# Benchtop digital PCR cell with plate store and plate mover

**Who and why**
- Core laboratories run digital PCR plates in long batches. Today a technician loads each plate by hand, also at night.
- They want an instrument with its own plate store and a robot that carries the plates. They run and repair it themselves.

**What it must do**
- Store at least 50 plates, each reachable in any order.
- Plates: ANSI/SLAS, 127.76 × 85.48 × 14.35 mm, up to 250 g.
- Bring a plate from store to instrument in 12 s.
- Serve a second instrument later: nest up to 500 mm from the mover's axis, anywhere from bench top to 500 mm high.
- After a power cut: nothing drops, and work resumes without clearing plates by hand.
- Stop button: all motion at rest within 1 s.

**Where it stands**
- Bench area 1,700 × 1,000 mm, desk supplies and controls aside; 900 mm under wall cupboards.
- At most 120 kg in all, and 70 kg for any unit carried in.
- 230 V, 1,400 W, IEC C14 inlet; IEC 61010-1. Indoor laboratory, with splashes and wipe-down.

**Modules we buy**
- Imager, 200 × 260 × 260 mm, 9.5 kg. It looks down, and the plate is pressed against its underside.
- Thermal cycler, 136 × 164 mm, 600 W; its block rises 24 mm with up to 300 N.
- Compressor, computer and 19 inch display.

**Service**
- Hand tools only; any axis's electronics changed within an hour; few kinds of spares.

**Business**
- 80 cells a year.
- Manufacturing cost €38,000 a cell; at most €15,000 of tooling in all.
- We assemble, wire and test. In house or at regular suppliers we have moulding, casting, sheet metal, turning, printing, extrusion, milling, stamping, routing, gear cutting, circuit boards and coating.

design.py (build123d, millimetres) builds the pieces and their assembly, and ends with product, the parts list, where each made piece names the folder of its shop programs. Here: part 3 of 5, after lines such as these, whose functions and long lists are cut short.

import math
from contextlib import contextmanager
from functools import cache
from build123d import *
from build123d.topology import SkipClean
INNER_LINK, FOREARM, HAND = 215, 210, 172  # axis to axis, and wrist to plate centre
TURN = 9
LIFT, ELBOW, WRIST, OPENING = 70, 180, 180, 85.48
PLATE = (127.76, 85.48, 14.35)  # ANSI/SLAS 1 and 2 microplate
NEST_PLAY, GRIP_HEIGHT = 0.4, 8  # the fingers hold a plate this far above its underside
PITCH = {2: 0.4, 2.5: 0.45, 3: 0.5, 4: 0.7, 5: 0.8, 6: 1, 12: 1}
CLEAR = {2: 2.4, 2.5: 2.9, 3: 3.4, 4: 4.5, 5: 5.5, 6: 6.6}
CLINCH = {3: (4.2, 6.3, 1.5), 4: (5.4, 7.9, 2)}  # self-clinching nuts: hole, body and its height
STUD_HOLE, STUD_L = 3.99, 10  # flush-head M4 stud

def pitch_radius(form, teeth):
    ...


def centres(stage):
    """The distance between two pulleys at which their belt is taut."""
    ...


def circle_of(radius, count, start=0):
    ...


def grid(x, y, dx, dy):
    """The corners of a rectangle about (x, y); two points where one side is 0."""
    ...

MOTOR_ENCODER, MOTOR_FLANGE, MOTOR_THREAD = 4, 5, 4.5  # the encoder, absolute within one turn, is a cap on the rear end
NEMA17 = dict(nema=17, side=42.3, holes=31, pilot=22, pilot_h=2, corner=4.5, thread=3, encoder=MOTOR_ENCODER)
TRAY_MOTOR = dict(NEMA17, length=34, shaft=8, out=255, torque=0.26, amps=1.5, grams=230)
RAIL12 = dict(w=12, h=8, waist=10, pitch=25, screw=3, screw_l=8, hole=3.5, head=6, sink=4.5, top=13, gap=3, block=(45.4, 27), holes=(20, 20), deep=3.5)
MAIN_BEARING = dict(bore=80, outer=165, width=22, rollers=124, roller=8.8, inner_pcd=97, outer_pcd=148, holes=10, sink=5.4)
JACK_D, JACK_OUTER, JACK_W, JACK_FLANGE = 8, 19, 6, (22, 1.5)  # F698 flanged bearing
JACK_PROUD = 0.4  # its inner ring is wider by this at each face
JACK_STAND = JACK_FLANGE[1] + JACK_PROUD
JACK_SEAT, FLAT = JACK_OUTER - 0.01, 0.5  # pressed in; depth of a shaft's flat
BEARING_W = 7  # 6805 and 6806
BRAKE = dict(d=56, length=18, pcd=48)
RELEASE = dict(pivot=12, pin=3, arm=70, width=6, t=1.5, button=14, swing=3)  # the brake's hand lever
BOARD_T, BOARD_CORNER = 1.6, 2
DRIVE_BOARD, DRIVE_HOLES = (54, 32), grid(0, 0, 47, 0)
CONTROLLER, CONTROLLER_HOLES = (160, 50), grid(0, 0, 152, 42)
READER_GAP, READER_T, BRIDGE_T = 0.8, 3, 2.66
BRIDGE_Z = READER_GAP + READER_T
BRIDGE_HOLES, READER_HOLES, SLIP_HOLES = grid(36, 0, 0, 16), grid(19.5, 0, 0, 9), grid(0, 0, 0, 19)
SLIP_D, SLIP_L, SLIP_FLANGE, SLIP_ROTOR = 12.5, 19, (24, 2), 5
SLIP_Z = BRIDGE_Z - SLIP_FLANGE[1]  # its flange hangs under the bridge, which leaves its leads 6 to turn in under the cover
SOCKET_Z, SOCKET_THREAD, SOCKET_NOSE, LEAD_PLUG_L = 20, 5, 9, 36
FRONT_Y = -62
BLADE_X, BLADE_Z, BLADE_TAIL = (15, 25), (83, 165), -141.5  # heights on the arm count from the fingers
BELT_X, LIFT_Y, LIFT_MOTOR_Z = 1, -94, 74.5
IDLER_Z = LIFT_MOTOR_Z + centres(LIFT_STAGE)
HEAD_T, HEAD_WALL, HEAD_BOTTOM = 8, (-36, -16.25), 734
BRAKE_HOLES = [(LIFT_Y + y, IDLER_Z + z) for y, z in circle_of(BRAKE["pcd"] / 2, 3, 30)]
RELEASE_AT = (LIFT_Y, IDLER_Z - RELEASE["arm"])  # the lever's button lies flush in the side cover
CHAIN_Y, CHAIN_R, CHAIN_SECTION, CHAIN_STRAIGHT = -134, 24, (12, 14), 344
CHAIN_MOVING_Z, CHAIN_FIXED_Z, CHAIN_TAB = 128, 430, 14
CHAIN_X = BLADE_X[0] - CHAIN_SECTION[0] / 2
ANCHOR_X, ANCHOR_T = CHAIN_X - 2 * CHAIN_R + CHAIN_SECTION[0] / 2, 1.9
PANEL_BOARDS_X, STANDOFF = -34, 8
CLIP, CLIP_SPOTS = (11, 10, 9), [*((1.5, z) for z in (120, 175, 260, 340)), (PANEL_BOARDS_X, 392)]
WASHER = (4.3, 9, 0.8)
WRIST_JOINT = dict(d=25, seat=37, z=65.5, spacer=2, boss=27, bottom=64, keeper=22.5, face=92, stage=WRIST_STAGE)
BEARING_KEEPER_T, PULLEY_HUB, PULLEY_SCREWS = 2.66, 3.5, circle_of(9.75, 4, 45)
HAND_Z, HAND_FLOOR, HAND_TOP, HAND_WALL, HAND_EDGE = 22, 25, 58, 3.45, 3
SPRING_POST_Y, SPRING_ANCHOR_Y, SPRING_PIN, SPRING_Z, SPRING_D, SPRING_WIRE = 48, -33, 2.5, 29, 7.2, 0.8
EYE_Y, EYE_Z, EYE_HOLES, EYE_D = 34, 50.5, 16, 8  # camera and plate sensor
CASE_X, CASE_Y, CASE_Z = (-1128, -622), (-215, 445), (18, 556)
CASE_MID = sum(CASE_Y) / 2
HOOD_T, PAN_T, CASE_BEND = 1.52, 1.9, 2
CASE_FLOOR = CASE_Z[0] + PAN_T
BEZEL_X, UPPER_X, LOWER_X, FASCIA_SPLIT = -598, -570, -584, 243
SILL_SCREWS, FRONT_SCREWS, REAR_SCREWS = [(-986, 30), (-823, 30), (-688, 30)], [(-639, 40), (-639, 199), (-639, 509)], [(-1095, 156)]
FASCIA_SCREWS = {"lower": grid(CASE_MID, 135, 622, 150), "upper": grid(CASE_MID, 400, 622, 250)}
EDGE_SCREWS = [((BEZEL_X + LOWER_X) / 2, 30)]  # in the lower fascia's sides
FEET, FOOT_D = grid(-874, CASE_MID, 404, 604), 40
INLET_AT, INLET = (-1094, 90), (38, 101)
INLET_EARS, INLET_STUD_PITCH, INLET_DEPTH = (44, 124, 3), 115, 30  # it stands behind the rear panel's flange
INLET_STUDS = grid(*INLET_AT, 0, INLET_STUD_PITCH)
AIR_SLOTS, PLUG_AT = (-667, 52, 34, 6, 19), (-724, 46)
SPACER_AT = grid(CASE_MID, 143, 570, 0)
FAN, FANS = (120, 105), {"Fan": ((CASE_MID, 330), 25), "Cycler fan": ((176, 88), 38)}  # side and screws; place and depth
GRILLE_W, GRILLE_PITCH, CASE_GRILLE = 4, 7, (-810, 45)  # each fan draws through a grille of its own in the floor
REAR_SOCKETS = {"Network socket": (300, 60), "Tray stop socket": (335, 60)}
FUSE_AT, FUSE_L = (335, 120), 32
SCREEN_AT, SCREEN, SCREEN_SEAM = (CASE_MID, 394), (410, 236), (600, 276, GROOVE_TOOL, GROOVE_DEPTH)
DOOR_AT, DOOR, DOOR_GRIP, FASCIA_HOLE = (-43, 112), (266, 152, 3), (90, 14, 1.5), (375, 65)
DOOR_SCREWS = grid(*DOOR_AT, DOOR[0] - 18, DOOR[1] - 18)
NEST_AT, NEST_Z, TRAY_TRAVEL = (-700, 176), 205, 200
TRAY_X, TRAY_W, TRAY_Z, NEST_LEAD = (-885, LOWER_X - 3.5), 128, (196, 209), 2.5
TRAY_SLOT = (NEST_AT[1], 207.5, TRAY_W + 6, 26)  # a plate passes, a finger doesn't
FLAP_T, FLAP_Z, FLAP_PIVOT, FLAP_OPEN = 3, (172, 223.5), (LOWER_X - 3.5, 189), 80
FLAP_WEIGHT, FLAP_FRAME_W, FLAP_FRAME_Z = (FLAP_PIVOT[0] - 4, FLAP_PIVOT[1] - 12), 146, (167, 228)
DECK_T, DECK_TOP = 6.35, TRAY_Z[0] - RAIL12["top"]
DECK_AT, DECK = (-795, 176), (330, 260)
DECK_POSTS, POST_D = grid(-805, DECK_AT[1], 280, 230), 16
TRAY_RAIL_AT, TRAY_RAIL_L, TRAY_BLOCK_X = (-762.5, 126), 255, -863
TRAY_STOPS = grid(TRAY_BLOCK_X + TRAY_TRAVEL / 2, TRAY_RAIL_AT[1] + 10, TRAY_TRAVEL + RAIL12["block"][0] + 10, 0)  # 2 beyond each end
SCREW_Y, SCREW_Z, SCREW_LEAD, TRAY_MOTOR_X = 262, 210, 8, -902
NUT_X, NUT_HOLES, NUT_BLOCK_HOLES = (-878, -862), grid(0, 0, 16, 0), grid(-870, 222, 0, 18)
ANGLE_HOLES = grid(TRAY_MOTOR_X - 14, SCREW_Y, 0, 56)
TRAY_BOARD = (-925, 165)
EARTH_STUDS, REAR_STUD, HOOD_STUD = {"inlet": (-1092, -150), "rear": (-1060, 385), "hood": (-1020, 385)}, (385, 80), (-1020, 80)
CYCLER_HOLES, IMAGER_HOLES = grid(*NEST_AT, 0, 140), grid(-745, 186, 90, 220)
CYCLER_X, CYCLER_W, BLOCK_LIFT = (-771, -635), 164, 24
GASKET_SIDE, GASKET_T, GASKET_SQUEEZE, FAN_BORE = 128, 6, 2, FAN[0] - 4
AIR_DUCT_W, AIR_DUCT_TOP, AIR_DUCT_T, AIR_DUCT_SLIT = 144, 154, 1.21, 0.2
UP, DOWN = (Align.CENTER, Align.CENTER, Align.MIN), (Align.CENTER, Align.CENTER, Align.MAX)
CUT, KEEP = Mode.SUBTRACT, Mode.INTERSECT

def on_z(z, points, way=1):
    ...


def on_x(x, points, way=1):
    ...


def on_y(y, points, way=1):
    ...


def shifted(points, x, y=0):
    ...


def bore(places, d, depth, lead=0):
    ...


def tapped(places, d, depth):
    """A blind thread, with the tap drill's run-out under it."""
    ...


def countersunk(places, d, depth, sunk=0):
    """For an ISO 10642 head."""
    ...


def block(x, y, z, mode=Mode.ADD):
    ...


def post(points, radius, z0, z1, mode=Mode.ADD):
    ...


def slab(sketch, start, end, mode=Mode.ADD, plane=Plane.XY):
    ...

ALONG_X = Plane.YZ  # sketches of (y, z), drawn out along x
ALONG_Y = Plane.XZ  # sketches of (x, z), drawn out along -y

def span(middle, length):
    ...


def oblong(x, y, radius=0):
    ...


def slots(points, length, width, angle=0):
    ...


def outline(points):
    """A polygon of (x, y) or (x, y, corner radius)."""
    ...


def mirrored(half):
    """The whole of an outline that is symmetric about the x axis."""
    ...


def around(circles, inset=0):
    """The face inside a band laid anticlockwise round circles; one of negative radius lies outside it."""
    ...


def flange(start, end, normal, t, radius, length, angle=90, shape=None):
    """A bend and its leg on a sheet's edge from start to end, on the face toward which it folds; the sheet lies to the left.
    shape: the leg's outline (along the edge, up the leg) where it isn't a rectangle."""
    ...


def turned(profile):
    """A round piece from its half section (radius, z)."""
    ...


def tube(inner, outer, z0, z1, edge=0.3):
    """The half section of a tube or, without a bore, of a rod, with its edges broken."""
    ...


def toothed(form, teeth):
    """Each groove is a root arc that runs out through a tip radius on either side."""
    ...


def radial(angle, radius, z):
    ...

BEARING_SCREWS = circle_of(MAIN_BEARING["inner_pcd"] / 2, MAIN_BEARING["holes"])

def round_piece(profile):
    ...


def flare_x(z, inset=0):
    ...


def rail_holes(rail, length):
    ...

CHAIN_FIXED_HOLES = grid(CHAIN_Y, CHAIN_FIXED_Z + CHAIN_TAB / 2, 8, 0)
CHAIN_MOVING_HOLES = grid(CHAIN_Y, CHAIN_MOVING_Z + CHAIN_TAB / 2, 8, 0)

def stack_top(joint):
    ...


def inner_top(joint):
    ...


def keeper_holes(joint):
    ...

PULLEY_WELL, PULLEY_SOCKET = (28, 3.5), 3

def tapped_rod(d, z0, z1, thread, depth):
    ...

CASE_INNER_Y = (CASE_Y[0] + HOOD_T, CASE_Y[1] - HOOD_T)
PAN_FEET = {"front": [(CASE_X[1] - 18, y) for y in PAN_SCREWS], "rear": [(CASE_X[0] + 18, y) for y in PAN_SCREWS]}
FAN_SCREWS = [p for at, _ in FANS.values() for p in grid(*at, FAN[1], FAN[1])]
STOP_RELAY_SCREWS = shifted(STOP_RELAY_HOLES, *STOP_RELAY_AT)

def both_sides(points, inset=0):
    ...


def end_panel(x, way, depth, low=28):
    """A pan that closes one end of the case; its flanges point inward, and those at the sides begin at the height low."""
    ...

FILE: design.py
def make_bulkhead():
    with BuildPart() as panel:
        end_panel(CASE_X[1], -1, 24)
        for window in (oblong(span(CASE_MID, 540), (270, 510), 20), oblong(span(DOOR_AT[0], 220), span(DOOR_AT[1], 110), 12),
                       oblong(span(TRAY_SLOT[0], TRAY_SLOT[2] + 10), span(TRAY_SLOT[1], TRAY_SLOT[3] + 10), 4)):
            slab(window, CASE_X[1] - PAN_T, CASE_X[1], CUT, ALONG_X)
        bore(on_x(CASE_X[1], FASCIA_SCREWS["lower"] + FASCIA_SCREWS["upper"]), CLEAR[4], PAN_T)
        bore(on_z(CASE_FLOOR, PAN_FEET["front"], -1), CLINCH[4][0], PAN_T)
        bore(both_sides(FRONT_SCREWS, HOOD_T), CLINCH[3][0], PAN_T)
    return panel.part


def inlet_window(play):
    slab(oblong(span(INLET_AT[0], INLET[0] + 2 * play), span(INLET_AT[1], INLET[1] + 2 * play), 2), *span(-CASE_Y[0], 10), CUT, ALONG_Y)


def make_rear_panel():
    with BuildPart() as panel:
        end_panel(CASE_X[0], 1, 57, 26)
        for rise in (GRILLE_PITCH * k for k in range(-7, 8)):
            spots = [(y, z + rise) for (y, z), _ in FANS.values()]
            slab(slots(spots, round(2 * math.sqrt((FAN_BORE / 2) ** 2 - rise ** 2)), GRILLE_W), CASE_X[0], CASE_X[0] + PAN_T, CUT, ALONG_X)
        bore(on_x(CASE_X[0], [*REAR_SOCKETS.values(), FUSE_AT], -1), 12.3, PAN_T)
        inlet_window(0.2)
        bore(on_x(CASE_X[0], [REAR_STUD], -1) + on_y(CASE_INNER_Y[0], INLET_STUDS, -1), STUD_HOLE, PAN_T)
        bore(on_x(CASE_X[0], FAN_SCREWS + STOP_RELAY_SCREWS, -1), CLEAR[4], PAN_T)
        bore(on_x(CASE_X[0], SPACER_AT, -1) + on_z(CASE_FLOOR, PAN_FEET["rear"], -1), CLINCH[4][0], PAN_T)
        bore(both_sides(REAR_SCREWS, HOOD_T), CLINCH[3][0], PAN_T)
    return panel.part


def make_hood():
    sides, roof = (CASE_INNER_Y[0] + CASE_BEND, CASE_INNER_Y[1] - CASE_BEND), CASE_Z[1] - HOOD_T
    near, (x, z, length, pitch, count) = span(-CASE_Y[0], 10), AIR_SLOTS
    with BuildPart() as hood:
        block(CASE_X, sides, (roof, CASE_Z[1]))
        flange((CASE_X[1], sides[0], roof), (CASE_X[0], sides[0], roof), (0, 0, -1), HOOD_T, CASE_BEND, roof - CASE_BEND - CASE_Z[0])
        flange((CASE_X[0], sides[1], roof), (CASE_X[1], sides[1], roof), (0, 0, -1), HOOD_T, CASE_BEND, roof - CASE_BEND - CASE_Z[0])
        bore(both_sides(SILL_SCREWS + FRONT_SCREWS + REAR_SCREWS), CLEAR[3], HOOD_T)
        inlet_window(0.5)  # the inlet stays behind it, so that the hood lifts off with the wiring whole
        bore(on_y(CASE_Y[1], [HOOD_STUD]), STUD_HOLE, HOOD_T)
        slab(slots([(x, z + pitch * k) for k in range(count)], length, 1.6), *near, CUT, ALONG_Y)
        bore(on_z(CASE_Z[1], [PLUG_AT]), 16, HOOD_T)
    return hood.part


def fascia(x, z, radius=3.5):
    slab(oblong(CASE_Y, z, radius), *x, plane=ALONG_X)


def make_bezel():
    with BuildPart() as bezel:
        fascia((CASE_X[1], BEZEL_X), CASE_Z)
        slab(oblong(span(CASE_MID, 584), (CASE_Z[0] + 28, CASE_Z[1] - 28), 20), CASE_X[1], BEZEL_X, CUT, ALONG_X)
        bore(on_x(BEZEL_X, FASCIA_SCREWS["lower"] + FASCIA_SCREWS["upper"]), CLEAR[4], 30)
    return bezel.part


SCREEN_RECESS = 4


def screen_seam(inset=0):
    return oblong(span(CASE_MID, SCREEN_SEAM[0] - 2 * inset), span(400, SCREEN_SEAM[1] - 2 * inset), 10 - inset)


def make_upper_fascia():
    with BuildPart() as panel:
        fascia((BEZEL_X, UPPER_X), (FASCIA_SPLIT + 0.5, CASE_Z[1] - 1))
        slab(oblong(span(CASE_MID, 570), span(400, 280), 12), BEZEL_X, UPPER_X - SCREEN_RECESS, CUT, ALONG_X)
        slab(oblong(span(SCREEN_AT[0], SCREEN[0]), span(SCREEN_AT[1], SCREEN[1]), 8), BEZEL_X, UPPER_X, CUT, ALONG_X)
        with BuildSketch(ALONG_X.offset(UPPER_X)):
            add(screen_seam())
            add(screen_seam(SCREEN_SEAM[2]), mode=CUT)
        extrude(amount=-SCREEN_SEAM[3], mode=CUT)
        tapped(on_x(BEZEL_X, FASCIA_SCREWS["upper"], -1), 4, 10.5)
    return panel.part


def flap_frame_plan(grow=0):
    return oblong(span(TRAY_SLOT[0], FLAP_FRAME_W + 2 * grow), (FLAP_FRAME_Z[0] - grow, FLAP_FRAME_Z[1] + grow), 3.3 + grow)


def flap_ends(width, at=FLAP_PIVOT):
    return on_y(TRAY_SLOT[0] - width / 2, [at], -1) + on_y(TRAY_SLOT[0] + width / 2, [at])


def make_flap_frame():
    """It goes into the fascia from behind, which traps the flap's pins; the flap shuts on the rebate along its top."""
    across = span(TRAY_SLOT[0], TRAY_SLOT[2])
    with BuildPart() as frame:
        slab(flap_frame_plan(), BEZEL_X, LOWER_X, plane=ALONG_X)
        slab(flap_frame_plan(4), BEZEL_X - 2, BEZEL_X, plane=ALONG_X)
        block((BEZEL_X - 2, LOWER_X), across, (FLAP_Z[0] - 1, TRAY_SLOT[1] + TRAY_SLOT[3] / 2), CUT)
        block((LOWER_X - FLAP_T, LOWER_X), across, (FLAP_Z[0], FLAP_Z[1] + 0.5), CUT)
        bore(flap_ends(FLAP_FRAME_W), 3.1, 10)
    return frame.part


def make_tray_flap():
    """It keeps light and dust off the plate. The tray pushes it open, and two steel pins in its foot swing it shut."""
    width = TRAY_SLOT[2] - 1
    with BuildPart() as flap:
        block((LOWER_X - FLAP_T, LOWER_X), span(TRAY_SLOT[0], width), FLAP_Z)
        slab(around([(*FLAP_PIVOT, 3.2), (*FLAP_WEIGHT, 4.5), (LOWER_X - 2, FLAP_Z[0] + 3, 1)]), *span(-TRAY_SLOT[0], width), plane=ALONG_Y)
        bore(flap_ends(width), 3.4, 11)
        bore(flap_ends(width, FLAP_WEIGHT), 6.1, width / 2)
    return flap.part


def make_lower_fascia():
    door = lambda grow: oblong(span(DOOR_AT[0], DOOR[0] + grow), span(DOOR_AT[1], DOOR[1] + grow), 7)
    with BuildPart() as panel:
        fascia((BEZEL_X, LOWER_X), (CASE_Z[0] + 3, FASCIA_SPLIT))
        slab(door(3), LOWER_X - DOOR[2], LOWER_X, CUT, ALONG_X)
        slab(door(-36), BEZEL_X, LOWER_X, CUT, ALONG_X)
        slab(flap_frame_plan(0.2), BEZEL_X, LOWER_X, CUT, ALONG_X)
        bore(on_x(LOWER_X, DOOR_SCREWS), 3, 20)
        bore(on_x(LOWER_X, [FASCIA_HOLE]), 8, 8)
        tapped(on_x(BEZEL_X, FASCIA_SCREWS["lower"], -1), 4, 10)
        tapped(both_sides(EDGE_SCREWS), 3, 7)
    return panel.part


def make_service_door():
    with BuildPart() as door:
        slab(oblong(span(DOOR_AT[0], DOOR[0]), span(DOOR_AT[1], DOOR[1]), 5.5), LOWER_X - DOOR[2], LOWER_X, plane=ALONG_X)
        slab(slots([DOOR_AT], *DOOR_GRIP[:2]), LOWER_X - DOOR_GRIP[2], LOWER_X, CUT, ALONG_X)
        countersunk(on_x(LOWER_X, DOOR_SCREWS), 3, DOOR[2])
    return door.part


# ---- Instrument tray
TRAY_BLOCK_HOLES = grid(TRAY_BLOCK_X, TRAY_RAIL_AT[1], *RAIL12["holes"])
TRAY_RAIL_SCREWS = [(TRAY_RAIL_AT[0] + s, TRAY_RAIL_AT[1]) for s in rail_holes(RAIL12, TRAY_RAIL_L)]
TRAY_MOTOR_SCREWS = grid(SCREW_Y, SCREW_Z, NEMA17["holes"], NEMA17["holes"])
CYCLER_BLOCK = (106, 64)


def nest(grow=2 * NEST_PLAY, radius=3.3):
    return oblong(span(NEST_AT[0], PLATE[0] + grow), span(NEST_AT[1], PLATE[1] + grow), radius)


def make_tray():
    with BuildPart() as tray:
        slab(oblong(TRAY_X, span(NEST_AT[1], TRAY_W), 3), *TRAY_Z)
        slab(nest(), NEST_Z, TRAY_Z[1], CUT)
        chamfer(tray.faces().sort_by(Axis.Z)[-1].inner_wires()[0].edges(), NEST_LEAD)
        slab(nest(-14, 6), *TRAY_Z, CUT)  # the cycler's block rises through it
        countersunk(on_z(TRAY_Z[1], TRAY_BLOCK_HOLES), 3, 20)
        bore(on_z(TRAY_Z[1], NUT_BLOCK_HOLES), 4, 20)
    return tray.part


def make_nut_block():
    top, edge = TRAY_Z[1] + 14, NEST_AT[1] + TRAY_W / 2 + 4
    with BuildPart() as lug:
        slab(outline([(206, TRAY_Z[1]), (edge, TRAY_Z[1], 3.3), (edge, SCREW_Z - 13, 2), (SCREW_Y + 13, SCREW_Z - 13, 4), (SCREW_Y + 13, top, 4), (206, top, 2)]), *NUT_X, plane=ALONG_X)
        bore(on_x(NUT_X[1], [(SCREW_Y, SCREW_Z)]), 10.3, 20)
        bore(on_x(NUT_X[1], shifted(NUT_HOLES, SCREW_Y, SCREW_Z)), 3, 20)
        countersunk(on_z(top, NUT_BLOCK_HOLES), 4, 20)
    return lug.part

def make_tray_deck():
    with BuildPart() as deck:
        slab(oblong(span(DECK_AT[0], DECK[0]), span(DECK_AT[1], DECK[1]), 8), DECK_TOP - DECK_T, DECK_TOP)
        slab(oblong(span(NEST_AT[0], CYCLER_BLOCK[0] + 6), span(NEST_AT[1], CYCLER_BLOCK[1] + 6), 5), 0, DECK_TOP, CUT)
        bore(on_z(DECK_TOP, DECK_POSTS + CYCLER_HOLES + IMAGER_HOLES), CLEAR[5], DECK_T)
        bore(on_z(DECK_TOP, TRAY_RAIL_SCREWS + TRAY_STOPS + shifted(DRIVE_HOLES, *TRAY_BOARD)), 3, DECK_T)
        bore(on_z(DECK_TOP, ANGLE_HOLES), 4, DECK_T)
    return deck.part


def make_deck_post():
    return tapped_rod(POST_D, CASE_FLOOR, DECK_TOP - DECK_T, 5, 12)


def make_tray_motor_angle():
    root, top = TRAY_MOTOR_X - CASE_BEND, DECK_TOP + PAN_T
    with BuildPart() as angle:
        block((TRAY_MOTOR_X - 24, root), span(SCREW_Y, 68), (DECK_TOP, top))
        flange((root, SCREW_Y - 34, top), (root, SCREW_Y + 34, top), (0, 0, 1), PAN_T, CASE_BEND, 0, shape=[(0, 0), (68, 0), (68, 8), (56, 45, 4), (12, 45, 4), (0, 8)])
        bore(on_x(TRAY_MOTOR_X, [(SCREW_Y, SCREW_Z)], -1), NEMA17["pilot"] + 0.3, PAN_T)
        bore(on_x(TRAY_MOTOR_X, TRAY_MOTOR_SCREWS, -1), CLEAR[3], PAN_T)
        bore(on_z(top, ANGLE_HOLES), CLEAR[4], PAN_T)
    return angle.part


# ---- Bare circuit boards
def bare_board(size, holes):
    with BuildPart() as board:
        slab(oblong(span(0, size[0]), span(0, size[1]), BOARD_CORNER), 0, BOARD_T)
        bore(on_z(BOARD_T, holes), 3.2, BOARD_T)
    return board.part


def make_drive_board():
    return bare_board(DRIVE_BOARD, DRIVE_HOLES)


def make_controller_board():
    return bare_board(CONTROLLER, CONTROLLER_HOLES)


def thread(d, place, length, male=False, pitch=None):
    return {"male": male, "d": d, "pitch": pitch or PITCH[d], "from": place.position, "to": (place * Pos(0, 0, -length)).position}


def threads(d, places, length):
    return [thread(d, place, length) for place in places]


SET_SCREW_L = 4
SCREW_KINDS = {"Cap": "ISO4762", "Button": "ISO7380", "Flat": "ISO10642"}
CAP_HEADS = {2: (3.8, 1.5), 2.5: (4.5, 2), 3: (5.5, 2.5), 4: (7, 3), 5: (8.5, 4), 6: (10, 5)}  # head and key


def make_screw(kind, d, length):
    r, tip = d / 2, 0.1 * d
    head, top, key = {
        "Cap": ([(r, 0), (CAP_HEADS[d][0] / 2, 0), (CAP_HEADS[d][0] / 2, 0.9 * d), (CAP_HEADS[d][0] / 2 - tip, d)], d, CAP_HEADS[d][1]),
        "Button": ([(r, 0), (0.95 * d, 0), (0.95 * d, 0.08 * d), (0.8 * d, 0.33 * d), (0.42 * d, 0.55 * d)], 0.55 * d, 0.63 * d),
        "Flat": ([(r, -0.62 * d), (1.12 * d, 0)], 0, 0.63 * d)}[kind]
    with BuildPart() as screw:
        turned([(0, -length), (r - tip, -length), (r, tip - length), *head, (0, top)])
        with BuildSketch(Plane.XY.offset(top)):
            RegularPolygon(key / 2, 6, major_radius=False)
        extrude(amount=-0.4 * d, mode=CUT)
    return screw.part


def make_sleeve(inner, outer, z0, z1):
    """A washer, bush, insert, standoff or pad, by its diameters."""
    with BuildPart() as sleeve:
        post([(0, 0)], outer / 2, z0, z1)
        if inner:
            post([(0, 0)], inner / 2, z0, z1, CUT)
    return sleeve.part


def make_dowel(d, length):
    return round_piece(tube(0, d / 2, 0, length, 0.1 * d))


def motor_holes(motor):
    return on_z(0, grid(0, 0, motor["holes"], motor["holes"]))


def make_motor_case(motor):
    """The flange's face is z = 0; the encoder is the cap at the rear."""
    half, cut, back = motor["side"] / 2, motor["corner"], -motor["length"]
    with BuildPart() as case:
        slab(outline(mirrored([(-half, half - cut), (cut - half, half), (half - cut, half), (half, half - cut)])), back, 0)
        if motor["encoder"]:
            post([(0, 0)], half - 3, back - motor["encoder"], back)
        post([(0, 0)], motor["pilot"] / 2, 0, motor["pilot_h"])
        bore(on_z(motor["pilot_h"], [(0, 0)]), motor["shaft"] + 0.2, 14)
        if motor["thread"]:
            bore(motor_holes(motor), motor["thread"], MOTOR_THREAD)
        else:  # screws pass through the flange, from the hollows at its corners
            bore(motor_holes(motor), 5.1, MOTOR_FLANGE)
            for x, y in grid(0, 0, motor["holes"] + 10.5, motor["holes"] + 10.5):
                slab(oblong(span(x, 20), span(y, 20), 4.7), back - motor["encoder"], -MOTOR_FLANGE, CUT)
    return case.part


def make_motor_shaft(motor, flat):
    with BuildPart() as shaft:
        turned(tube(0, motor["shaft"] / 2, -11, motor["out"]))
        if flat:
            block((motor["shaft"] / 2 - flat, 9), (-9, 9), (2.2, motor["out"] - motor.get("journal", 0)), CUT)
    return shaft.part


def pulley_sizes(form, width, teeth):
    """Hub length, flange thickness, face, hub diameter and flange diameter of a stock pulley."""
    outer = 2 * (pitch_radius(form, teeth) - form["land"])
    hub = min(max(round(outer + 3.5), 13), 16 if teeth < 40 else 20)
    return (7.5, 1.2, width + 1.3, hub, round(outer + 4)) if form["pitch"] == 3 else (6 if teeth < 40 else 7, 1, width + 1, hub, round(outer + 3.6))


def belt_level(form, width, teeth):
    """From a stock pulley's hub end to the middle of its belt."""
    hub, rim, face, _, _ = pulley_sizes(form, width, teeth)
    return hub + rim + face / 2


def set_screws(form, width, teeth, hole):
    """The thread and the places of a stock pulley's two set screws."""
    length, _, _, hub, _ = pulley_sizes(form, width, teeth)
    return 4 if hole >= 8 else 3, [radial(angle, hub / 2, length / 2) for angle in (0, 90)]


def make_stock_pulley(form, width, teeth, hole, rims):
    length, rim, face, hub, flanges = pulley_sizes(form, width, teeth)
    with BuildPart() as pulley:
        post([(0, 0)], hub / 2, 0, length)
        slab(toothed(form, teeth), length + rim, length + rim + face)
        for z in (length, length + rim + face)[:rims]:
            post([(0, 0)], flanges / 2, z, z + rim)
        post([(0, 0)], hole / 2 + 0.015, 0, 40, CUT)
        d, spots = set_screws(form, width, teeth, hole)
        bore(spots, d, hub / 2 - 2)
    return pulley.part


NECK_Z, NECK_W, NECK_D, NECK_PIN_L = 1.6, 1, 1.2, 8


def make_neck_pin():
    """The spring's hook lies in its neck."""
    r, (low, high) = SPRING_PIN / 2, span(NECK_Z, NECK_W)
    return round_piece([(0, 0), (r, 0), (r, low), (NECK_D / 2, low), (NECK_D / 2, high), (r, high), (r, NECK_PIN_L - 0.2), (r - 0.2, NECK_PIN_L), (0, NECK_PIN_L)])


def make_diamond_pin(d, length, shank):
    """Its head bears only across the line of the two pins."""
    tip, waist = 2 * d / 3, 2.3 * d / 6
    with BuildPart() as pin:
        add(make_dowel(d, length))
        with BuildSketch(Plane.XY.offset(shank)):
            Circle(tip)
            add(outline([(0, -tip), (waist, 0), (0, tip), (-waist, 0)]), mode=CUT)
        extrude(amount=length, mode=CUT)
    return pin.part


def make_thumb_screw():
    return round_piece([(0, -20), (2.4, -20), (3, -19.4), (3, 0), (6, 0), (6, 10), (11.5, 10), (12, 10.5), (12, 14.5), (11.5, 15), (0, 15)])


def make_shoulder_screw():
    """Its shoulder ends at z = 0."""
    with BuildPart() as screw:
        turned([(0, -9.5), (2, -9.5), (2.5, -9), (2.5, 0), (2.99, 0), (2.99, 10), (5, 10), (5, 14.5), (0, 14.5)])
        with BuildSketch(Plane.XY.offset(14.5)):
            RegularPolygon(1.5, 6, major_radius=False)
        extrude(amount=-2.4, mode=CUT)
    return screw.part


def make_set_screw(d):
    with BuildPart() as screw:
        turned(tube(0, d / 2, -SET_SCREW_L, 0))
        with BuildSketch():
            RegularPolygon(d / 4, 6, major_radius=False)
        extrude(amount=-2, mode=CUT)
    return screw.part


def make_clinch_nut(d):
    hole, body, height = CLINCH[d]
    return round_piece([(d / 2, -0.9), (hole / 2, -0.9), (hole / 2, 0), (body / 2, 0), (body / 2, height), (d / 2, height)])


def make_nut(d, across, height):
    with BuildPart() as nut:
        with BuildSketch():
            RegularPolygon(across / 2, 6, major_radius=False)
            Circle(d / 2, mode=CUT)
        extrude(amount=height)
    return nut.part


def make_cable_clip():
    """It is stuck on at z = 0, and the leads run along its y."""
    with BuildPart() as clip:
        slab(oblong(span(0, CLIP[0]), span(0, CLIP[1]), 1), 0, CLIP[2])
        block(span(0, CLIP[0] - 2), (-9, 9), (1.5, CLIP[2] - 1), CUT)
        block((CLIP[0] / 2 - 2, 9), (-9, 9), (1.5, 3), CUT)
    return clip.part


def make_belt(stage):
    """The driving pulley is at the origin and the driven one along x."""
    form, width, small, large, teeth = stage
    circles = [(0, 0, pitch_radius(form, small)), (centres(stage), 0, pitch_radius(form, large))]
    line, length = around(circles).face().outer_wire(), form["pitch"] * teeth
    middle, tooth = line.center(CenterOf.BOUNDING_BOX), [(-0.35, 0), (-0.17, 1), (0.17, 1), (0.35, 0)]

    def spot(s, depth):
        point, way = line @ (s / length % 1), line % (s / length % 1)
        inward = Vector(-way.Y, way.X) * math.copysign(1, Vector(-way.Y, way.X).dot(middle - point))
        return tuple(point + inward * (form["land"] + depth * form["tooth"]))[:2]

    with BuildPart() as belt:
        with BuildSketch(Plane.XY.offset(-width / 2)):
            add(around(circles, -form["back"]))
            add(outline([spot((k + s) * form["pitch"], depth) for k in range(teeth) for s, depth in tooth]), mode=CUT)
        extrude(amount=width)
    return belt.part


def main_bearing_section(radius, side):
    """One ring's half section; the V is the rollers' track."""
    pitch, half, width, edge = MAIN_BEARING["rollers"] / 2, 0.707 * MAIN_BEARING["roller"], MAIN_BEARING["width"], 0.05 * MAIN_BEARING["width"]
    face = pitch + side * 0.25
    return [(face, 0), (radius - side * edge, 0), (radius, edge), (radius, width - edge), (radius - side * edge, width), (face, width),
            (face, width / 2 + half + min(side, 0) * 0.25), (max(face, pitch) + half, width / 2), (face, width / 2 - half - min(side, 0) * 0.25)]


def make_main_bearing_outer():
    size = MAIN_BEARING
    with BuildPart() as ring:
        turned(main_bearing_section(size["outer"] / 2, 1))
        holes = on_z(size["width"], circle_of(size["outer_pcd"] / 2, size["holes"]))
        bore(holes, CLEAR[5], size["width"])
        bore(holes, 9.5, size["sink"])
    return ring.part


def make_main_bearing_inner():
    size = MAIN_BEARING
    with BuildPart() as ring:
        turned(main_bearing_section(size["bore"] / 2, -1))
        bore(on_z(size["width"], BEARING_SCREWS), 5, size["width"])
    return ring.part


def make_bearing_inner(joint):
    return round_piece(tube(joint["d"] / 2, joint["d"] / 2 + 1.9, 0, BEARING_W, 0.2))


def make_bearing_outer(joint):
    """With its shields, which lie just under the rings' faces."""
    inner, outer = joint["d"] / 2 + 1.95, joint["seat"] / 2
    half = [(inner, 0.3), (outer - 1.9, 0.3), (outer - 1.9, 0), (outer, 0)]
    return round_piece(half + [(r, BEARING_W - z) for r, z in reversed(half)])


def make_jack_bearing_outer():
    """The flange stands on z = 0, the housing's face."""
    rim, top, low = JACK_FLANGE[0] / 2, JACK_FLANGE[1], JACK_FLANGE[1] - JACK_W
    return round_piece([(5.8, low), (JACK_OUTER / 2, low), (JACK_OUTER / 2, 0), (rim, 0), (rim, top), (5.8, top)])


def make_jack_bearing_inner():
    return round_piece(tube(JACK_D / 2, 5.75, JACK_STAND - JACK_W - 2 * JACK_PROUD, JACK_STAND, 0.2))


def rail_section(rail, grow=0):
    w, h, waist = rail["w"] / 2 + grow, rail["h"], rail["waist"] / 2 + grow
    half = [(w, 0), (w, 0.3 * h), (waist, 0.45 * h), (waist, 0.6 * h), (w, 0.75 * h), (w, h + grow)]
    return outline(half + [(-y, z) for y, z in reversed(half)])


def make_rail(rail, length):
    with BuildPart() as bar:
        slab(rail_section(rail), *span(0, length), plane=ALONG_X)
        holes = on_z(rail["h"], [(x, 0) for x in rail_holes(rail, length)])
        bore(holes, rail["hole"], rail["h"])
        bore(holes, rail["head"], rail["sink"])
    return bar.part


def block_holes(rail):
    return on_z(rail["top"], grid(0, 0, *rail["holes"]))


def make_rail_block(rail):
    length, width = rail["block"]
    with BuildPart() as runner:
        block(span(0, length), span(0, width), (rail["gap"], rail["top"] - 0.4))
        block(span(0, 0.7 * length), span(0, width), (rail["gap"], rail["top"]))
        slab(rail_section(rail, 0.03), -length, length, CUT, ALONG_X)
        bore(block_holes(rail), rail["screw"], rail["deep"])
    return runner.part


BRAKE_SCREWS = [(z - IDLER_Z, LIFT_Y - y) for y, z in BRAKE_HOLES]


def release_pivots(radius):
    return [radial(angle, radius, RELEASE["pivot"]) for angle in (90, 270)]


def make_brake_body():
    with BuildPart() as brake:
        post([(0, 0)], BRAKE["d"] / 2, 0, BRAKE["length"])
        post([(0, 0)], 7, 0, BRAKE["length"], CUT)
        post([(0, 0)], 20.2, 2, 6.1, CUT)
        bore(on_z(BRAKE["length"], BRAKE_SCREWS), CLEAR[3], BRAKE["length"])
        bore(release_pivots(BRAKE["d"] / 2), RELEASE["pin"] + 0.05, 4)
    return brake.part


def make_brake_lever():
    """A stirrup round the brake's lower half. Pressed at its button, it pulls the armature off the disc with or without power, and the brake's springs bring it back."""
    inner, (arm, width, t) = BRAKE["d"] / 2 + 0.5, (RELEASE[size] for size in ("arm", "width", "t"))
    band, face = span(RELEASE["pivot"], width), HEAD_WALL[0] - flare_x(RELEASE_AT[1]) - 0.3
    with BuildPart() as lever:
        post([(0, 0)], inner + t, *band)
        block((-arm, 0), span(0, width), span(RELEASE["pivot"], 2 * t))
        post([(0, 0)], inner, *band, CUT)
        block((RELEASE["pin"], 2 * inner), span(0, 4 * inner), band, CUT)
        with Locations(*release_pivots(inner + t / 2)):
            Cylinder(RELEASE["pin"] / 2, 4, align=DOWN)
        post([(-arm, 0)], width / 2 + 1, band[0], face)
        post([(-arm, 0)], RELEASE["button"] / 2, face - 4, face)
    return lever.part


def make_brake_disc():
    """Its bore has a flat, like the shaft."""
    with BuildPart() as disc:
        turned([(JACK_D / 2 + 0.02, -0.4), (5.2, -0.4), (5.2, 2.05), (20, 2.05), (20, 6.05), (6.8, 6.05), (6.8, 10), (JACK_D / 2 + 0.02, 10)])
        block((-2.5, 2.5), (JACK_D / 2 - FLAT + 0.02, 4.4), (0, 10))
    return disc.part


def make_slip_ring_stator():
    with BuildPart() as stator:
        post([(0, 0)], SLIP_FLANGE[0] / 2, 0, SLIP_FLANGE[1])
        post([(0, 0)], SLIP_D / 2, -SLIP_L, 0)
        post([(0, 0)], SLIP_ROTOR / 2 + 0.05, -SLIP_L, -2, CUT)
        bore(on_z(SLIP_FLANGE[1], SLIP_HOLES), CLEAR[2.5], SLIP_FLANGE[1])
    return stator.part


def make_encoder_reader():
    with BuildPart() as reader:
        slab(oblong((13, 25), (-7.5, 7.5), 1.5), -READER_T, 0)
        bore(on_z(0, READER_HOLES), 2, READER_T)
    return reader.part


def make_socket():
    """Its M12 x 1 thread goes into the wall at z = 0."""
    with BuildPart() as socket:
        post([(0, 0)], 6, -SOCKET_THREAD, SOCKET_NOSE)
        with BuildSketch():
            RegularPolygon(7.5, 6, major_radius=False)
        extrude(amount=3)
        post([(0, 0)], 4.5, 4, SOCKET_NOSE, CUT)
    return socket.part


def make_lead_plug():
    """Its coupling nut screws onto the socket's nose."""
    return round_piece([(6, 3.5), (7.5, 3.5), (7.5, 15), (6.5, 16), (6.5, LEAD_PLUG_L - 8), (3.5, LEAD_PLUG_L), (0, LEAD_PLUG_L), (0, SOCKET_NOSE), (6, SOCKET_NOSE)])


def make_earth_tag():
    with BuildPart() as tag:
        slab(around([(0, 0, 4), (10, 0, 2)]), 0, 0.8)
        block((9, 19), (-2, 2), (0, 4))
        bore(on_z(0.8, [(0, 0)]), 4.3, 0.8)
    return tag.part


def make_energy_chain():
    """It hangs from its two end tabs; drawn in the turntable's frame."""
    deep, wide = CHAIN_SECTION
    moving, fixed = LIFT + CHAIN_MOVING_Z, CHAIN_FIXED_Z
    middle, low = CHAIN_X - CHAIN_R, (moving + fixed - CHAIN_STRAIGHT) / 2

    def run(thickness):
        with BuildSketch() as side:
            for radius, mode in ((CHAIN_R + thickness / 2, Mode.ADD), (CHAIN_R - thickness / 2, CUT)):
                add(slots([(middle, low + 400)], 800 + 2 * radius, 2 * radius, 90), mode=mode)
            add(oblong((middle, 99), (moving, 2000)), mode=CUT)
            add(oblong((-99, middle), (fixed, 2000)), mode=CUT)
        return side.sketch

    with BuildPart() as chain:
        slab(run(deep), *span(-CHAIN_Y, wide), plane=ALONG_Y)
        slab(run(deep - 4), *span(-CHAIN_Y, wide - 5), CUT, ALONG_Y)
        for x, top in ((CHAIN_X, moving), (CHAIN_X - 2 * CHAIN_R, fixed)):
            for k in range(int((top - low) // 20)):  # openings between the links' cross bars
                block(span(x, 20), span(CHAIN_Y, wide - 5), (top - 20 * k - 18, top - 20 * k - 6), CUT)
            block((x + deep / 2 - 2, x + deep / 2), span(CHAIN_Y, wide), (top, top + CHAIN_TAB))
        bore(on_x(BLADE_X[0], shifted(CHAIN_MOVING_HOLES, 0, LIFT)) + on_x(ANCHOR_X, CHAIN_FIXED_HOLES), CLEAR[3], 2)
    return chain.part


def make_unit(size, holes=(), d=0, deep=0, radius=2):
    """A boxed unit that stands on z = 0, with holes from below."""
    with BuildPart() as unit:
        slab(oblong(span(0, size[0]), span(0, size[1]), radius), 0, size[2])
        if holes:
            bore(on_z(0, holes, -1), d, deep)
    return unit.part


EYE_SCREWS = grid(0, 0, EYE_HOLES, 0)


def make_eye(depth):
    """Camera or plate sensor: its face is z = 0, and its lens looks along -z."""
    with BuildPart() as eye:
        add(make_unit((21, 13, depth), EYE_SCREWS, 2, 5, 1))
        post([(0, 0)], EYE_D / 2, -HAND_WALL + 0.3, 0)
    return eye.part


def make_microplate():
    length, width, height = PLATE
    with BuildPart() as plate:
        slab(oblong(span(0, length), span(0, width), 3.18), 0, height - 2)
        slab(oblong(span(0, length - 6), span(0, width - 6), 2), height - 2, height)
        slab(oblong(span(0, length - 5), span(0, width - 5)), 0, height - 6, CUT)
        for k in range(4):  # strips of wells
            block(span(27 * (k - 1.5), 20), span(0, 68), (height - 3, height), CUT)
    return plate.part


STOP_BOX, STOP_PITCH = (68, 106, 53), 46


def make_stop_box():
    with BuildPart() as box:
        add(make_unit(STOP_BOX, radius=6))
        post(grid(0, 0, 0, STOP_PITCH), 14, STOP_BOX[2], 66)
    return box.part


def make_stop_head():
    return round_piece([(0, 66), (20, 66), (20, 75, 3), (12, 80), (0, 81)])


def make_rubber_foot():
    r, h = FOOT_D / 2, CASE_Z[0]
    return round_piece([(2.25, 0), (r, 0), (r - 2, -h, 2), (6, -h), (6, -7), (2.25, -7)])


def make_wall_spacer():
    return round_piece([(2.25, 0), (18, 0), (17, 22), (13, 30, 2), (5, 30), (5, 7), (2.25, 7)])


def make_hole_plug():
    return round_piece([(0, 0.8), (8, 0.8), (9.5, 0), (7.95, 0), (7.95, -HOOD_T), (8.4, -HOOD_T - 0.1), (7.5, -5), (6.8, -5), (6.8, -0.4), (0, -0.4)])


SWITCH_AT, SWITCH, SWITCH_WELL = 12, (36, 30), 5
INLET_FACE = PAN_T - 0.2


def make_inlet():
    """IEC 60320 C14 inlet, sunk switch and fuse drawer in one frame, for mounting from behind; the panel's inner face is z = 0."""
    with BuildPart() as inlet:
        slab(oblong(span(0, INLET[0]), span(0, INLET[1]), 2), INLET_FACE - SWITCH_WELL - 1.5, INLET_FACE)
        slab(oblong(span(0, INLET_EARS[0]), span(0, INLET_EARS[1]), 4), -INLET_EARS[2], 0)
        slab(oblong(span(0, INLET[0] - 6.4), span(0, INLET[1] - 19.4), 2), -INLET_DEPTH, 0)
        slab(outline([(-12, -34), (12, -34), (12, -22), (7, -17), (-7, -17), (-12, -22)]), INLET_FACE - 18, INLET_FACE, CUT)
        for x, y in ((-7, -27), (7, -27), (0, -23)):
            block(span(x, 2), span(y, 4), (INLET_FACE - 18, INLET_FACE - 3))
        slab(oblong(span(0, SWITCH[0]), span(SWITCH_AT, SWITCH[1]), 1), INLET_FACE - SWITCH_WELL, INLET_FACE, CUT)
        block(span(0, 24), span(37, 11), (INLET_FACE - 1, INLET_FACE), CUT)  # the fuse drawer
        bore(on_z(0, grid(0, 0, 0, INLET_STUD_PITCH)), CLEAR[4], INLET_EARS[2])
    return inlet.part


def make_inlet_switch():
    floor = INLET_FACE - SWITCH_WELL + 1
    with BuildPart() as switch:
        slab(oblong(span(0, SWITCH[0]), span(SWITCH_AT, SWITCH[1]), 1), floor - 1, floor)
        slab(outline([(SWITCH_AT - 11, floor), (SWITCH_AT + 11, floor), (SWITCH_AT + 11, INLET_FACE), (SWITCH_AT, floor + 1.5), (SWITCH_AT - 11, floor + 1)]), -7, 7, plane=ALONG_X)
    return switch.part


def make_fuse_holder():
    """Its M12 x 1 thread goes into the panel at z = 0, and its cap screws off from outside."""
    return round_piece([(0, -FUSE_L), (5, -FUSE_L), (5, -10), (6, -10), (6, 0), (7.5, 0), (7.5, 3), (6.5, 3), (6.5, 9, 1), (0, 9)])


def make_fan_gasket():
    with BuildPart() as gasket:
        slab(oblong(span(0, GASKET_SIDE), span(0, GASKET_SIDE), 6), 0, GASKET_T)
        post([(0, 0)], FAN_BORE / 2, 0, GASKET_T, CUT)
    return gasket.part


def make_fan(deep):
    side, pitch = FAN
    with BuildPart() as fan:
        add(make_unit((side, side, deep), grid(0, 0, pitch, pitch), 4, 10, 6))
        post([(0, 0)], FAN_BORE / 2, 0, deep, CUT)
        post([(0, 0)], 22, 0, deep)
        for k in range(7):
            slab(Rot(0, 0, 360 * k / 7) * oblong((20, side / 2 - 1), (-4, 4)), 0, 3)
    return fan.part


CYCLER_UNDERSIDE = DECK_TOP - DECK_T
IMAGER_Z = (240, 500)


SINK_X, SINK_W, SINK_Z, FIN_GAP, FIN_PITCH = (-764, -637.2), 156, (30, 140), 3.5, 5


def make_cycler():
    """The shroud hangs under the deck, with its skirt round the floor's grille and its outlet at the air duct."""
    y, (rear, front), skirt = NEST_AT[1], CYCLER_X, -653
    with BuildPart() as cycler:
        block(CYCLER_X, span(y, CYCLER_W), (SINK_Z[0] - 4, CYCLER_UNDERSIDE))
        block((rear, skirt), span(y, CYCLER_W), (CASE_FLOOR + 0.5, SINK_Z[0]))
        block((rear + 5, skirt - 2), span(y, CYCLER_W - 4), (0, SINK_Z[0]), CUT)
        block((SINK_X[0] - 0.2, SINK_X[1] + 0.2), span(y, SINK_W + 0.4), (SINK_Z[0], SINK_Z[1] + BLOCK_LIFT), CUT)
        outlet = (SINK_Z[0] + BLOCK_LIFT + 2, AIR_DUCT_TOP - 4)
        block((rear + 2, SINK_X[0]), span(y, SINK_W), outlet, CUT)
        block((rear, SINK_X[0]), span(y, AIR_DUCT_W - 4), outlet, CUT)
        block(span(NEST_AT[0], CYCLER_BLOCK[0] + 0.2), span(y, CYCLER_BLOCK[1] + 0.2), (SINK_Z[1], CYCLER_UNDERSIDE), CUT)
        bore(on_z(CYCLER_UNDERSIDE, CYCLER_HOLES), 5, 12)
    return cycler.part


def make_cycler_block():
    """Block and heat sink rise together. Air enters the fins from below at the front, and leaves them at the rear."""
    y, root = NEST_AT[1], SINK_Z[1] - 20
    with BuildPart() as core:
        block(SINK_X, span(y, SINK_W), SINK_Z)
        block(span(NEST_AT[0], CYCLER_BLOCK[0]), span(y, CYCLER_BLOCK[1]), (SINK_Z[1], TRAY_Z[0] - 2))
        gap = outline([(SINK_X[0], root), (SINK_X[0], SINK_Z[0] + 2), (-720, SINK_Z[0] + 2), (-720, SINK_Z[0]), (SINK_X[1], SINK_Z[0]), (SINK_X[1], root)])
        for k in range(-15, 16):
            slab(gap, *span(-y - FIN_PITCH * k, FIN_GAP), CUT, ALONG_Y)
    return core.part


def make_imager():
    with BuildPart() as imager:
        slab(oblong(span(-735, 200), span(186, 260), 10), *IMAGER_Z)
        post(IMAGER_HOLES, 7, DECK_TOP, IMAGER_Z[0])
        slab(oblong(span(NEST_AT[0], PLATE[0] - 6), span(NEST_AT[1], PLATE[1]), 6), IMAGER_Z[0] - 16, IMAGER_Z[0])  # the block lifts the plate against this manifold
        bore(on_z(DECK_TOP, IMAGER_HOLES, -1), 5, 14)
    return imager.part


def make_lead_nut():
    with BuildPart() as nut:
        post([(0, 0)], 11, 0, 3.5)
        post([(0, 0)], 5.1, -11.5, 0)
        post([(0, 0)], TRAY_MOTOR["shaft"] / 2 + 0.05, -12, 4, CUT)
        bore(on_z(3.5, NUT_HOLES), CLEAR[3], 3.5)
    return nut.part


# ---- The cell, in the order in which it goes together
BENCH = Location()
COLUMN = Rot(0, 0, TURN)
CARRIAGE = COLUMN * Pos(0, 0, LIFT)
LINK = CARRIAGE * Rot(0, 0, 90)
ARM = LINK * Pos(INNER_LINK, 0, 0) * Rot(0, 0, ELBOW)
GRIPPER = ARM * Pos(FOREARM, 0, 0) * Rot(0, 0, WRIST)
X, Y, Z = Vector(1, 0, 0), Vector(0, 1, 0), Vector(0, 0, 1)
WHITE, ALUMINIUM, BLACK = "#e9e9ee paint", "anodised aluminium", "black plastic"

pieces, shapes, places, bodies, joins, joints, stops, couples, steps = {}, {}, {}, {"bench": []}, [], [], [], [], [[]]


def way(frame, direction):
    return (frame * Pos(direction)).position - frame.position


def made(name, make, material, finish, **more):
    pieces[name] = dict(folder=name.lower().replace(" ", "_"), material=material, finish=finish, **more)
    shapes[name] = make


def bought(name, make, what, material=None, finish=None, grams=None, **more):
    pieces[name] = {k: v for k, v in dict(bought=what, material=material, finish=finish, grams=grams, **more).items() if v}
    shapes[name] = make
    return name


def copy(name, body, place):
    places.setdefault(name, []).append(place)
    bodies.setdefault(body, []).append(f"{name}-{len(places[name])}")
    return bodies[body][-1]


def step(copies, coming=Z, travel=None, **how):
    steps[-1].append({"put": list(copies), **(how or {"from": coming, "travel": travel or 120})})
    return copies


def put(name, body, place, coming=Z, travel=None, **how):
    return step([copy(name, body, place)], coming, travel, **how)[0]


def put_all(name, body, frame, spots, coming=Z, travel=None):
    return step([copy(name, body, frame * spot) for spot in spots], coming, travel)


@contextmanager
def group(name, coming=Z, travel=None, **how):
    """What is put inside it is built aside first."""
    steps.append([])
    yield
    steps[-2].append({"group": name, "steps": steps.pop()})
    step(["@" + name], coming, travel, **how)


def join(how, piece, *others):
    joins.extend([piece, other, how] for other in others)


def screws(kind, d, length, body, frame, spots, **how):
    """On the mover, screws and set screws go in with medium thread-locker."""
    name = bought(f"{kind} screw M{d}x{length}", lambda: make_screw(kind, d, length), f"{SCREW_KINDS[kind]} M{d}x{length}", finish="stainless steel")
    copies = put_all(name, body, frame, spots, way(frame * spots[0], Z), length + 3)
    steps[-1][-1].update(how)
    return copies


def dowels(d, length, body, frame, spots, into, how="press", side=1):
    name = bought(f"Dowel {d}x{length}", lambda: make_dowel(d, length), f"ISO2338 {d}x{length}")
    pins = put_all(name, body, frame, spots, way(frame * spots[0], Z) * side, length + 10)
    join(how, into, *pins)
    return pins


def clinch_nuts(d, sheet, frame, spots, body="bench"):
    for spot in spots:
        join("press", sheet, put(f"Clinch nut M{d}", body, frame * spot, way(frame * spot, Z), 6))


def earth_stud(sheet, place, t, turn=0):
    """The place lies on the sheet's outer face and looks inward. The toothed washer bites through the coat."""
    inward = way(place, Z)
    join("press", sheet, put("Earth stud", "bench", place, -inward, 15))
    for name, z in (("Toothed washer", t), ("Earth tag", t + 0.5), ("Earth nut", t + 1.3)):
        put(name, "bench", place * Pos(0, 0, z) * Rot(0, 0, turn), inward, 15)


def hinge(name, on, frame, **more):
    joints.append(dict(name=name, type="hinge", on=on, moves=more.pop("moves", name), at=frame.position, axis=more.pop("axis", way(frame, Z)), **more))


def motor(name, size, body, rotor, place, flat=FLAT, what=None, turn=0):
    """A stepper whose shaft points along the place's z."""
    what = what or f"NEMA {size['nema']} stepper motor {size['length']} long{' with absolute encoder' * bool(size['encoder'])}, D shaft {size['shaft']} x {size['out']}, {size['torque']} N m at {size['amps']} A, 42 V"
    holes = threads(size["thread"], motor_holes(size), MOTOR_THREAD) if size["thread"] else None
    bought(f"{name} motor", lambda: make_motor_case(size), what, "laminated steel", "black paint", size["grams"], threads=holes)
    bought(f"{name} motor shaft", lambda: make_motor_shaft(size, flat), what, "stainless steel 303", "ground steel")
    hinge(rotor, body, place)
    return [copy(f"{name} motor", body, place), copy(f"{name} motor shaft", rotor, place * Rot(0, 0, turn))]


def pulley(name, form, width, teeth, hole, body, place, coming=None, later=None, rims=2):
    """A stock pulley whose hub ends at the place, with one of its set screws on the shaft's flat; later: what goes in before them.
    With one rim, a belt slips on over its free end."""
    what, size = f"{'flanged' if rims == 2 else 'one-flange'} {form['name']} pulley, {teeth} teeth, {width} mm belt, bore {hole}", (form, width, teeth)
    wall, (d, spots) = pulley_sizes(*size)[3] / 2 - hole / 2, set_screws(*size, hole)
    bought(f"{name} pulley", lambda: make_stock_pulley(*size, hole, rims), what, "aluminium 6061", "aluminium", threads=threads(d, spots, wall))
    wheel = put(f"{name} pulley", body, place, coming or way(place, Z))
    if later:
        later()
    for spot, flat in zip(spots, (FLAT, 0)):
        put(f"Set screw M{d}", body, place * spot * Pos(0, 0, SET_SCREW_L - wall - flat), way(place * spot, Z), wall + 2)
    return wheel


def belt(name, stage, body, frame, start, end, level):
    form, width, _, _, teeth = stage
    bought(name, lambda: make_belt(stage), f"timing belt {form['name']}, {width} wide, endless, {teeth * form['pitch']} long", "rubber", "black rubber", flexible=True)
    return put(name, body, frame * Pos(*start, level) * Rot(0, 0, math.degrees(math.atan2(end[1] - start[1], end[0] - start[0]))), in_place="wound")


def jack_bearing(housing, body, shaft_body, place, **how):
    rings = step([copy("Jack bearing outer ring", body, place), copy("Jack bearing inner ring", shaft_body, place)], way(place, Z), **how)
    join("press", housing, rings[0])
    return rings[1]


def washed_screws(length, body, frame, z, points):
    put_all("Washer M4", body, frame, on_z(z, points), travel=10)
    screws("Cap", 4, length, body, frame, on_z(z + WASHER[2], points))


def panel_board(z):
    return Plane((PANEL_BOARDS_X, FRONT_Y - STANDOFF, z), Z, -Y).location


def drive_board(body, place):
    board = put("Drive board", body, place, way(place, Z))
    screws("Button", 3, 6, body, place, on_z(BOARD_T, DRIVE_HOLES))
    return board


def encoder_bridge(name, body, inner_body, holder, frame):
    """Reader and slip ring over a joint's axis; the frame lies on the encoder ring's face, and its x points to the bridge's screws.
    The rotor's leads go down the shaft one by one, with their crimped contacts, and are then clipped into their plug. A bead of silicone, which peels off, takes the rotor along."""
    place, capsule = frame * Pos(0, 0, BRIDGE_Z), frame * Pos(0, 0, SLIP_Z)
    with group(f"{name} bridge"):
        put("Encoder bridge", body, place)
        put("Encoder reader", body, place, -Z, 20)
        screws("Cap", 2, 5, body, place, on_z(BRIDGE_T, READER_HOLES))
        _, rotor = step([copy("Slip ring stator", body, capsule), copy("Slip ring rotor", inner_body, capsule)], -Z)
        screws("Button", 2.5, 5, body, capsule, on_z(0, SLIP_HOLES, -1))
    join("glue", holder, rotor)
    screws("Button", 3, 6, body, place, on_z(BRIDGE_T, BRIDGE_HOLES))


def hollow_joint(name, joint, body, inner_body, frame, inner_frame, hang):
    """The bare shaft, which hang() brings, is pressed up into the lower bearing; spacers and upper bearing follow over it, and keeper and pulley clamp them."""
    what = {25: "BEARING 6805", 30: "ball bearing 6806 ZZ, 30 x 42 x 7"}[joint["d"]]
    bought(f"{name} bearing outer ring", lambda: make_bearing_outer(joint), what, "bearing steel", "ground steel", 15)
    bought(f"{name} bearing inner ring", lambda: make_bearing_inner(joint), what, "bearing steel", "ground steel", 8)
    bearing = lambda outer, inner: step([copy(f"{name} bearing outer ring", body, frame * Pos(0, 0, outer)), copy(f"{name} bearing inner ring", inner_body, frame * Pos(0, 0, inner))])[1]
    lower = bearing(joint["z"], joint["z"])
    with group(f"{name.lower()} shaft", -Z):
        shaft = hang()
    put(f"{name} outer spacer", body, frame * Pos(0, 0, joint["z"] + BEARING_W))
    put(f"{name} inner spacer", inner_body, frame * Pos(0, 0, joint["z"] + BEARING_W))
    join("press", shaft, lower, bearing(stack_top(joint) - BEARING_W, inner_top(joint) - BEARING_W))
    put(f"{name} keeper", body, frame * Pos(0, 0, stack_top(joint)))
    screws("Flat", 3, 8, body, frame, on_z(stack_top(joint) + BEARING_KEEPER_T, keeper_holes(joint)))
    wheel = put(f"{name} pulley", inner_body, inner_frame)
    screws("Button", 3, 8 if joint is WRIST_JOINT else 12, inner_body, inner_frame, on_z(joint["face"] - PULLEY_WELL[1], PULLEY_SCREWS))
    join("glue", wheel, put("Encoder ring", inner_body, inner_frame * Pos(0, 0, joint["face"])))
    encoder_bridge(name.lower(), body, inner_body, shaft, frame * Pos(0, 0, joint["face"]) * Rot(0, 0, 180))
    return wheel


def rail_unit(name, rail, length, body, slider, place, at):
    what = f"profile rail and carriage size {rail['w']}, {length} long"
    bought(f"{name} rail", lambda: make_rail(rail, length), what, "bearing steel", "ground steel")
    bought(f"{name} block", lambda: make_rail_block(rail), what, "bearing steel", "ground steel", threads=threads(rail["screw"], block_holes(rail), rail["deep"]))
    runner = place * Pos(at, 0, 0)
    _, carriage = step([copy(f"{name} rail", body, place), copy(f"{name} block", slider, runner)], way(place, Z))
    for side in (1, -1):  # the block is pushed to one end while the screws of the other go in
        spots = on_z(rail["h"] - rail["sink"], [(x, 0) for x in rail_holes(rail, length) if (x > 0) == (side > 0)])
        end = -side * (length - rail["block"][0]) / 2
        screws("Cap", rail["screw"], rail["screw_l"], body, place, spots, aside={carriage: way(place, X) * (end - at)})
    return runner
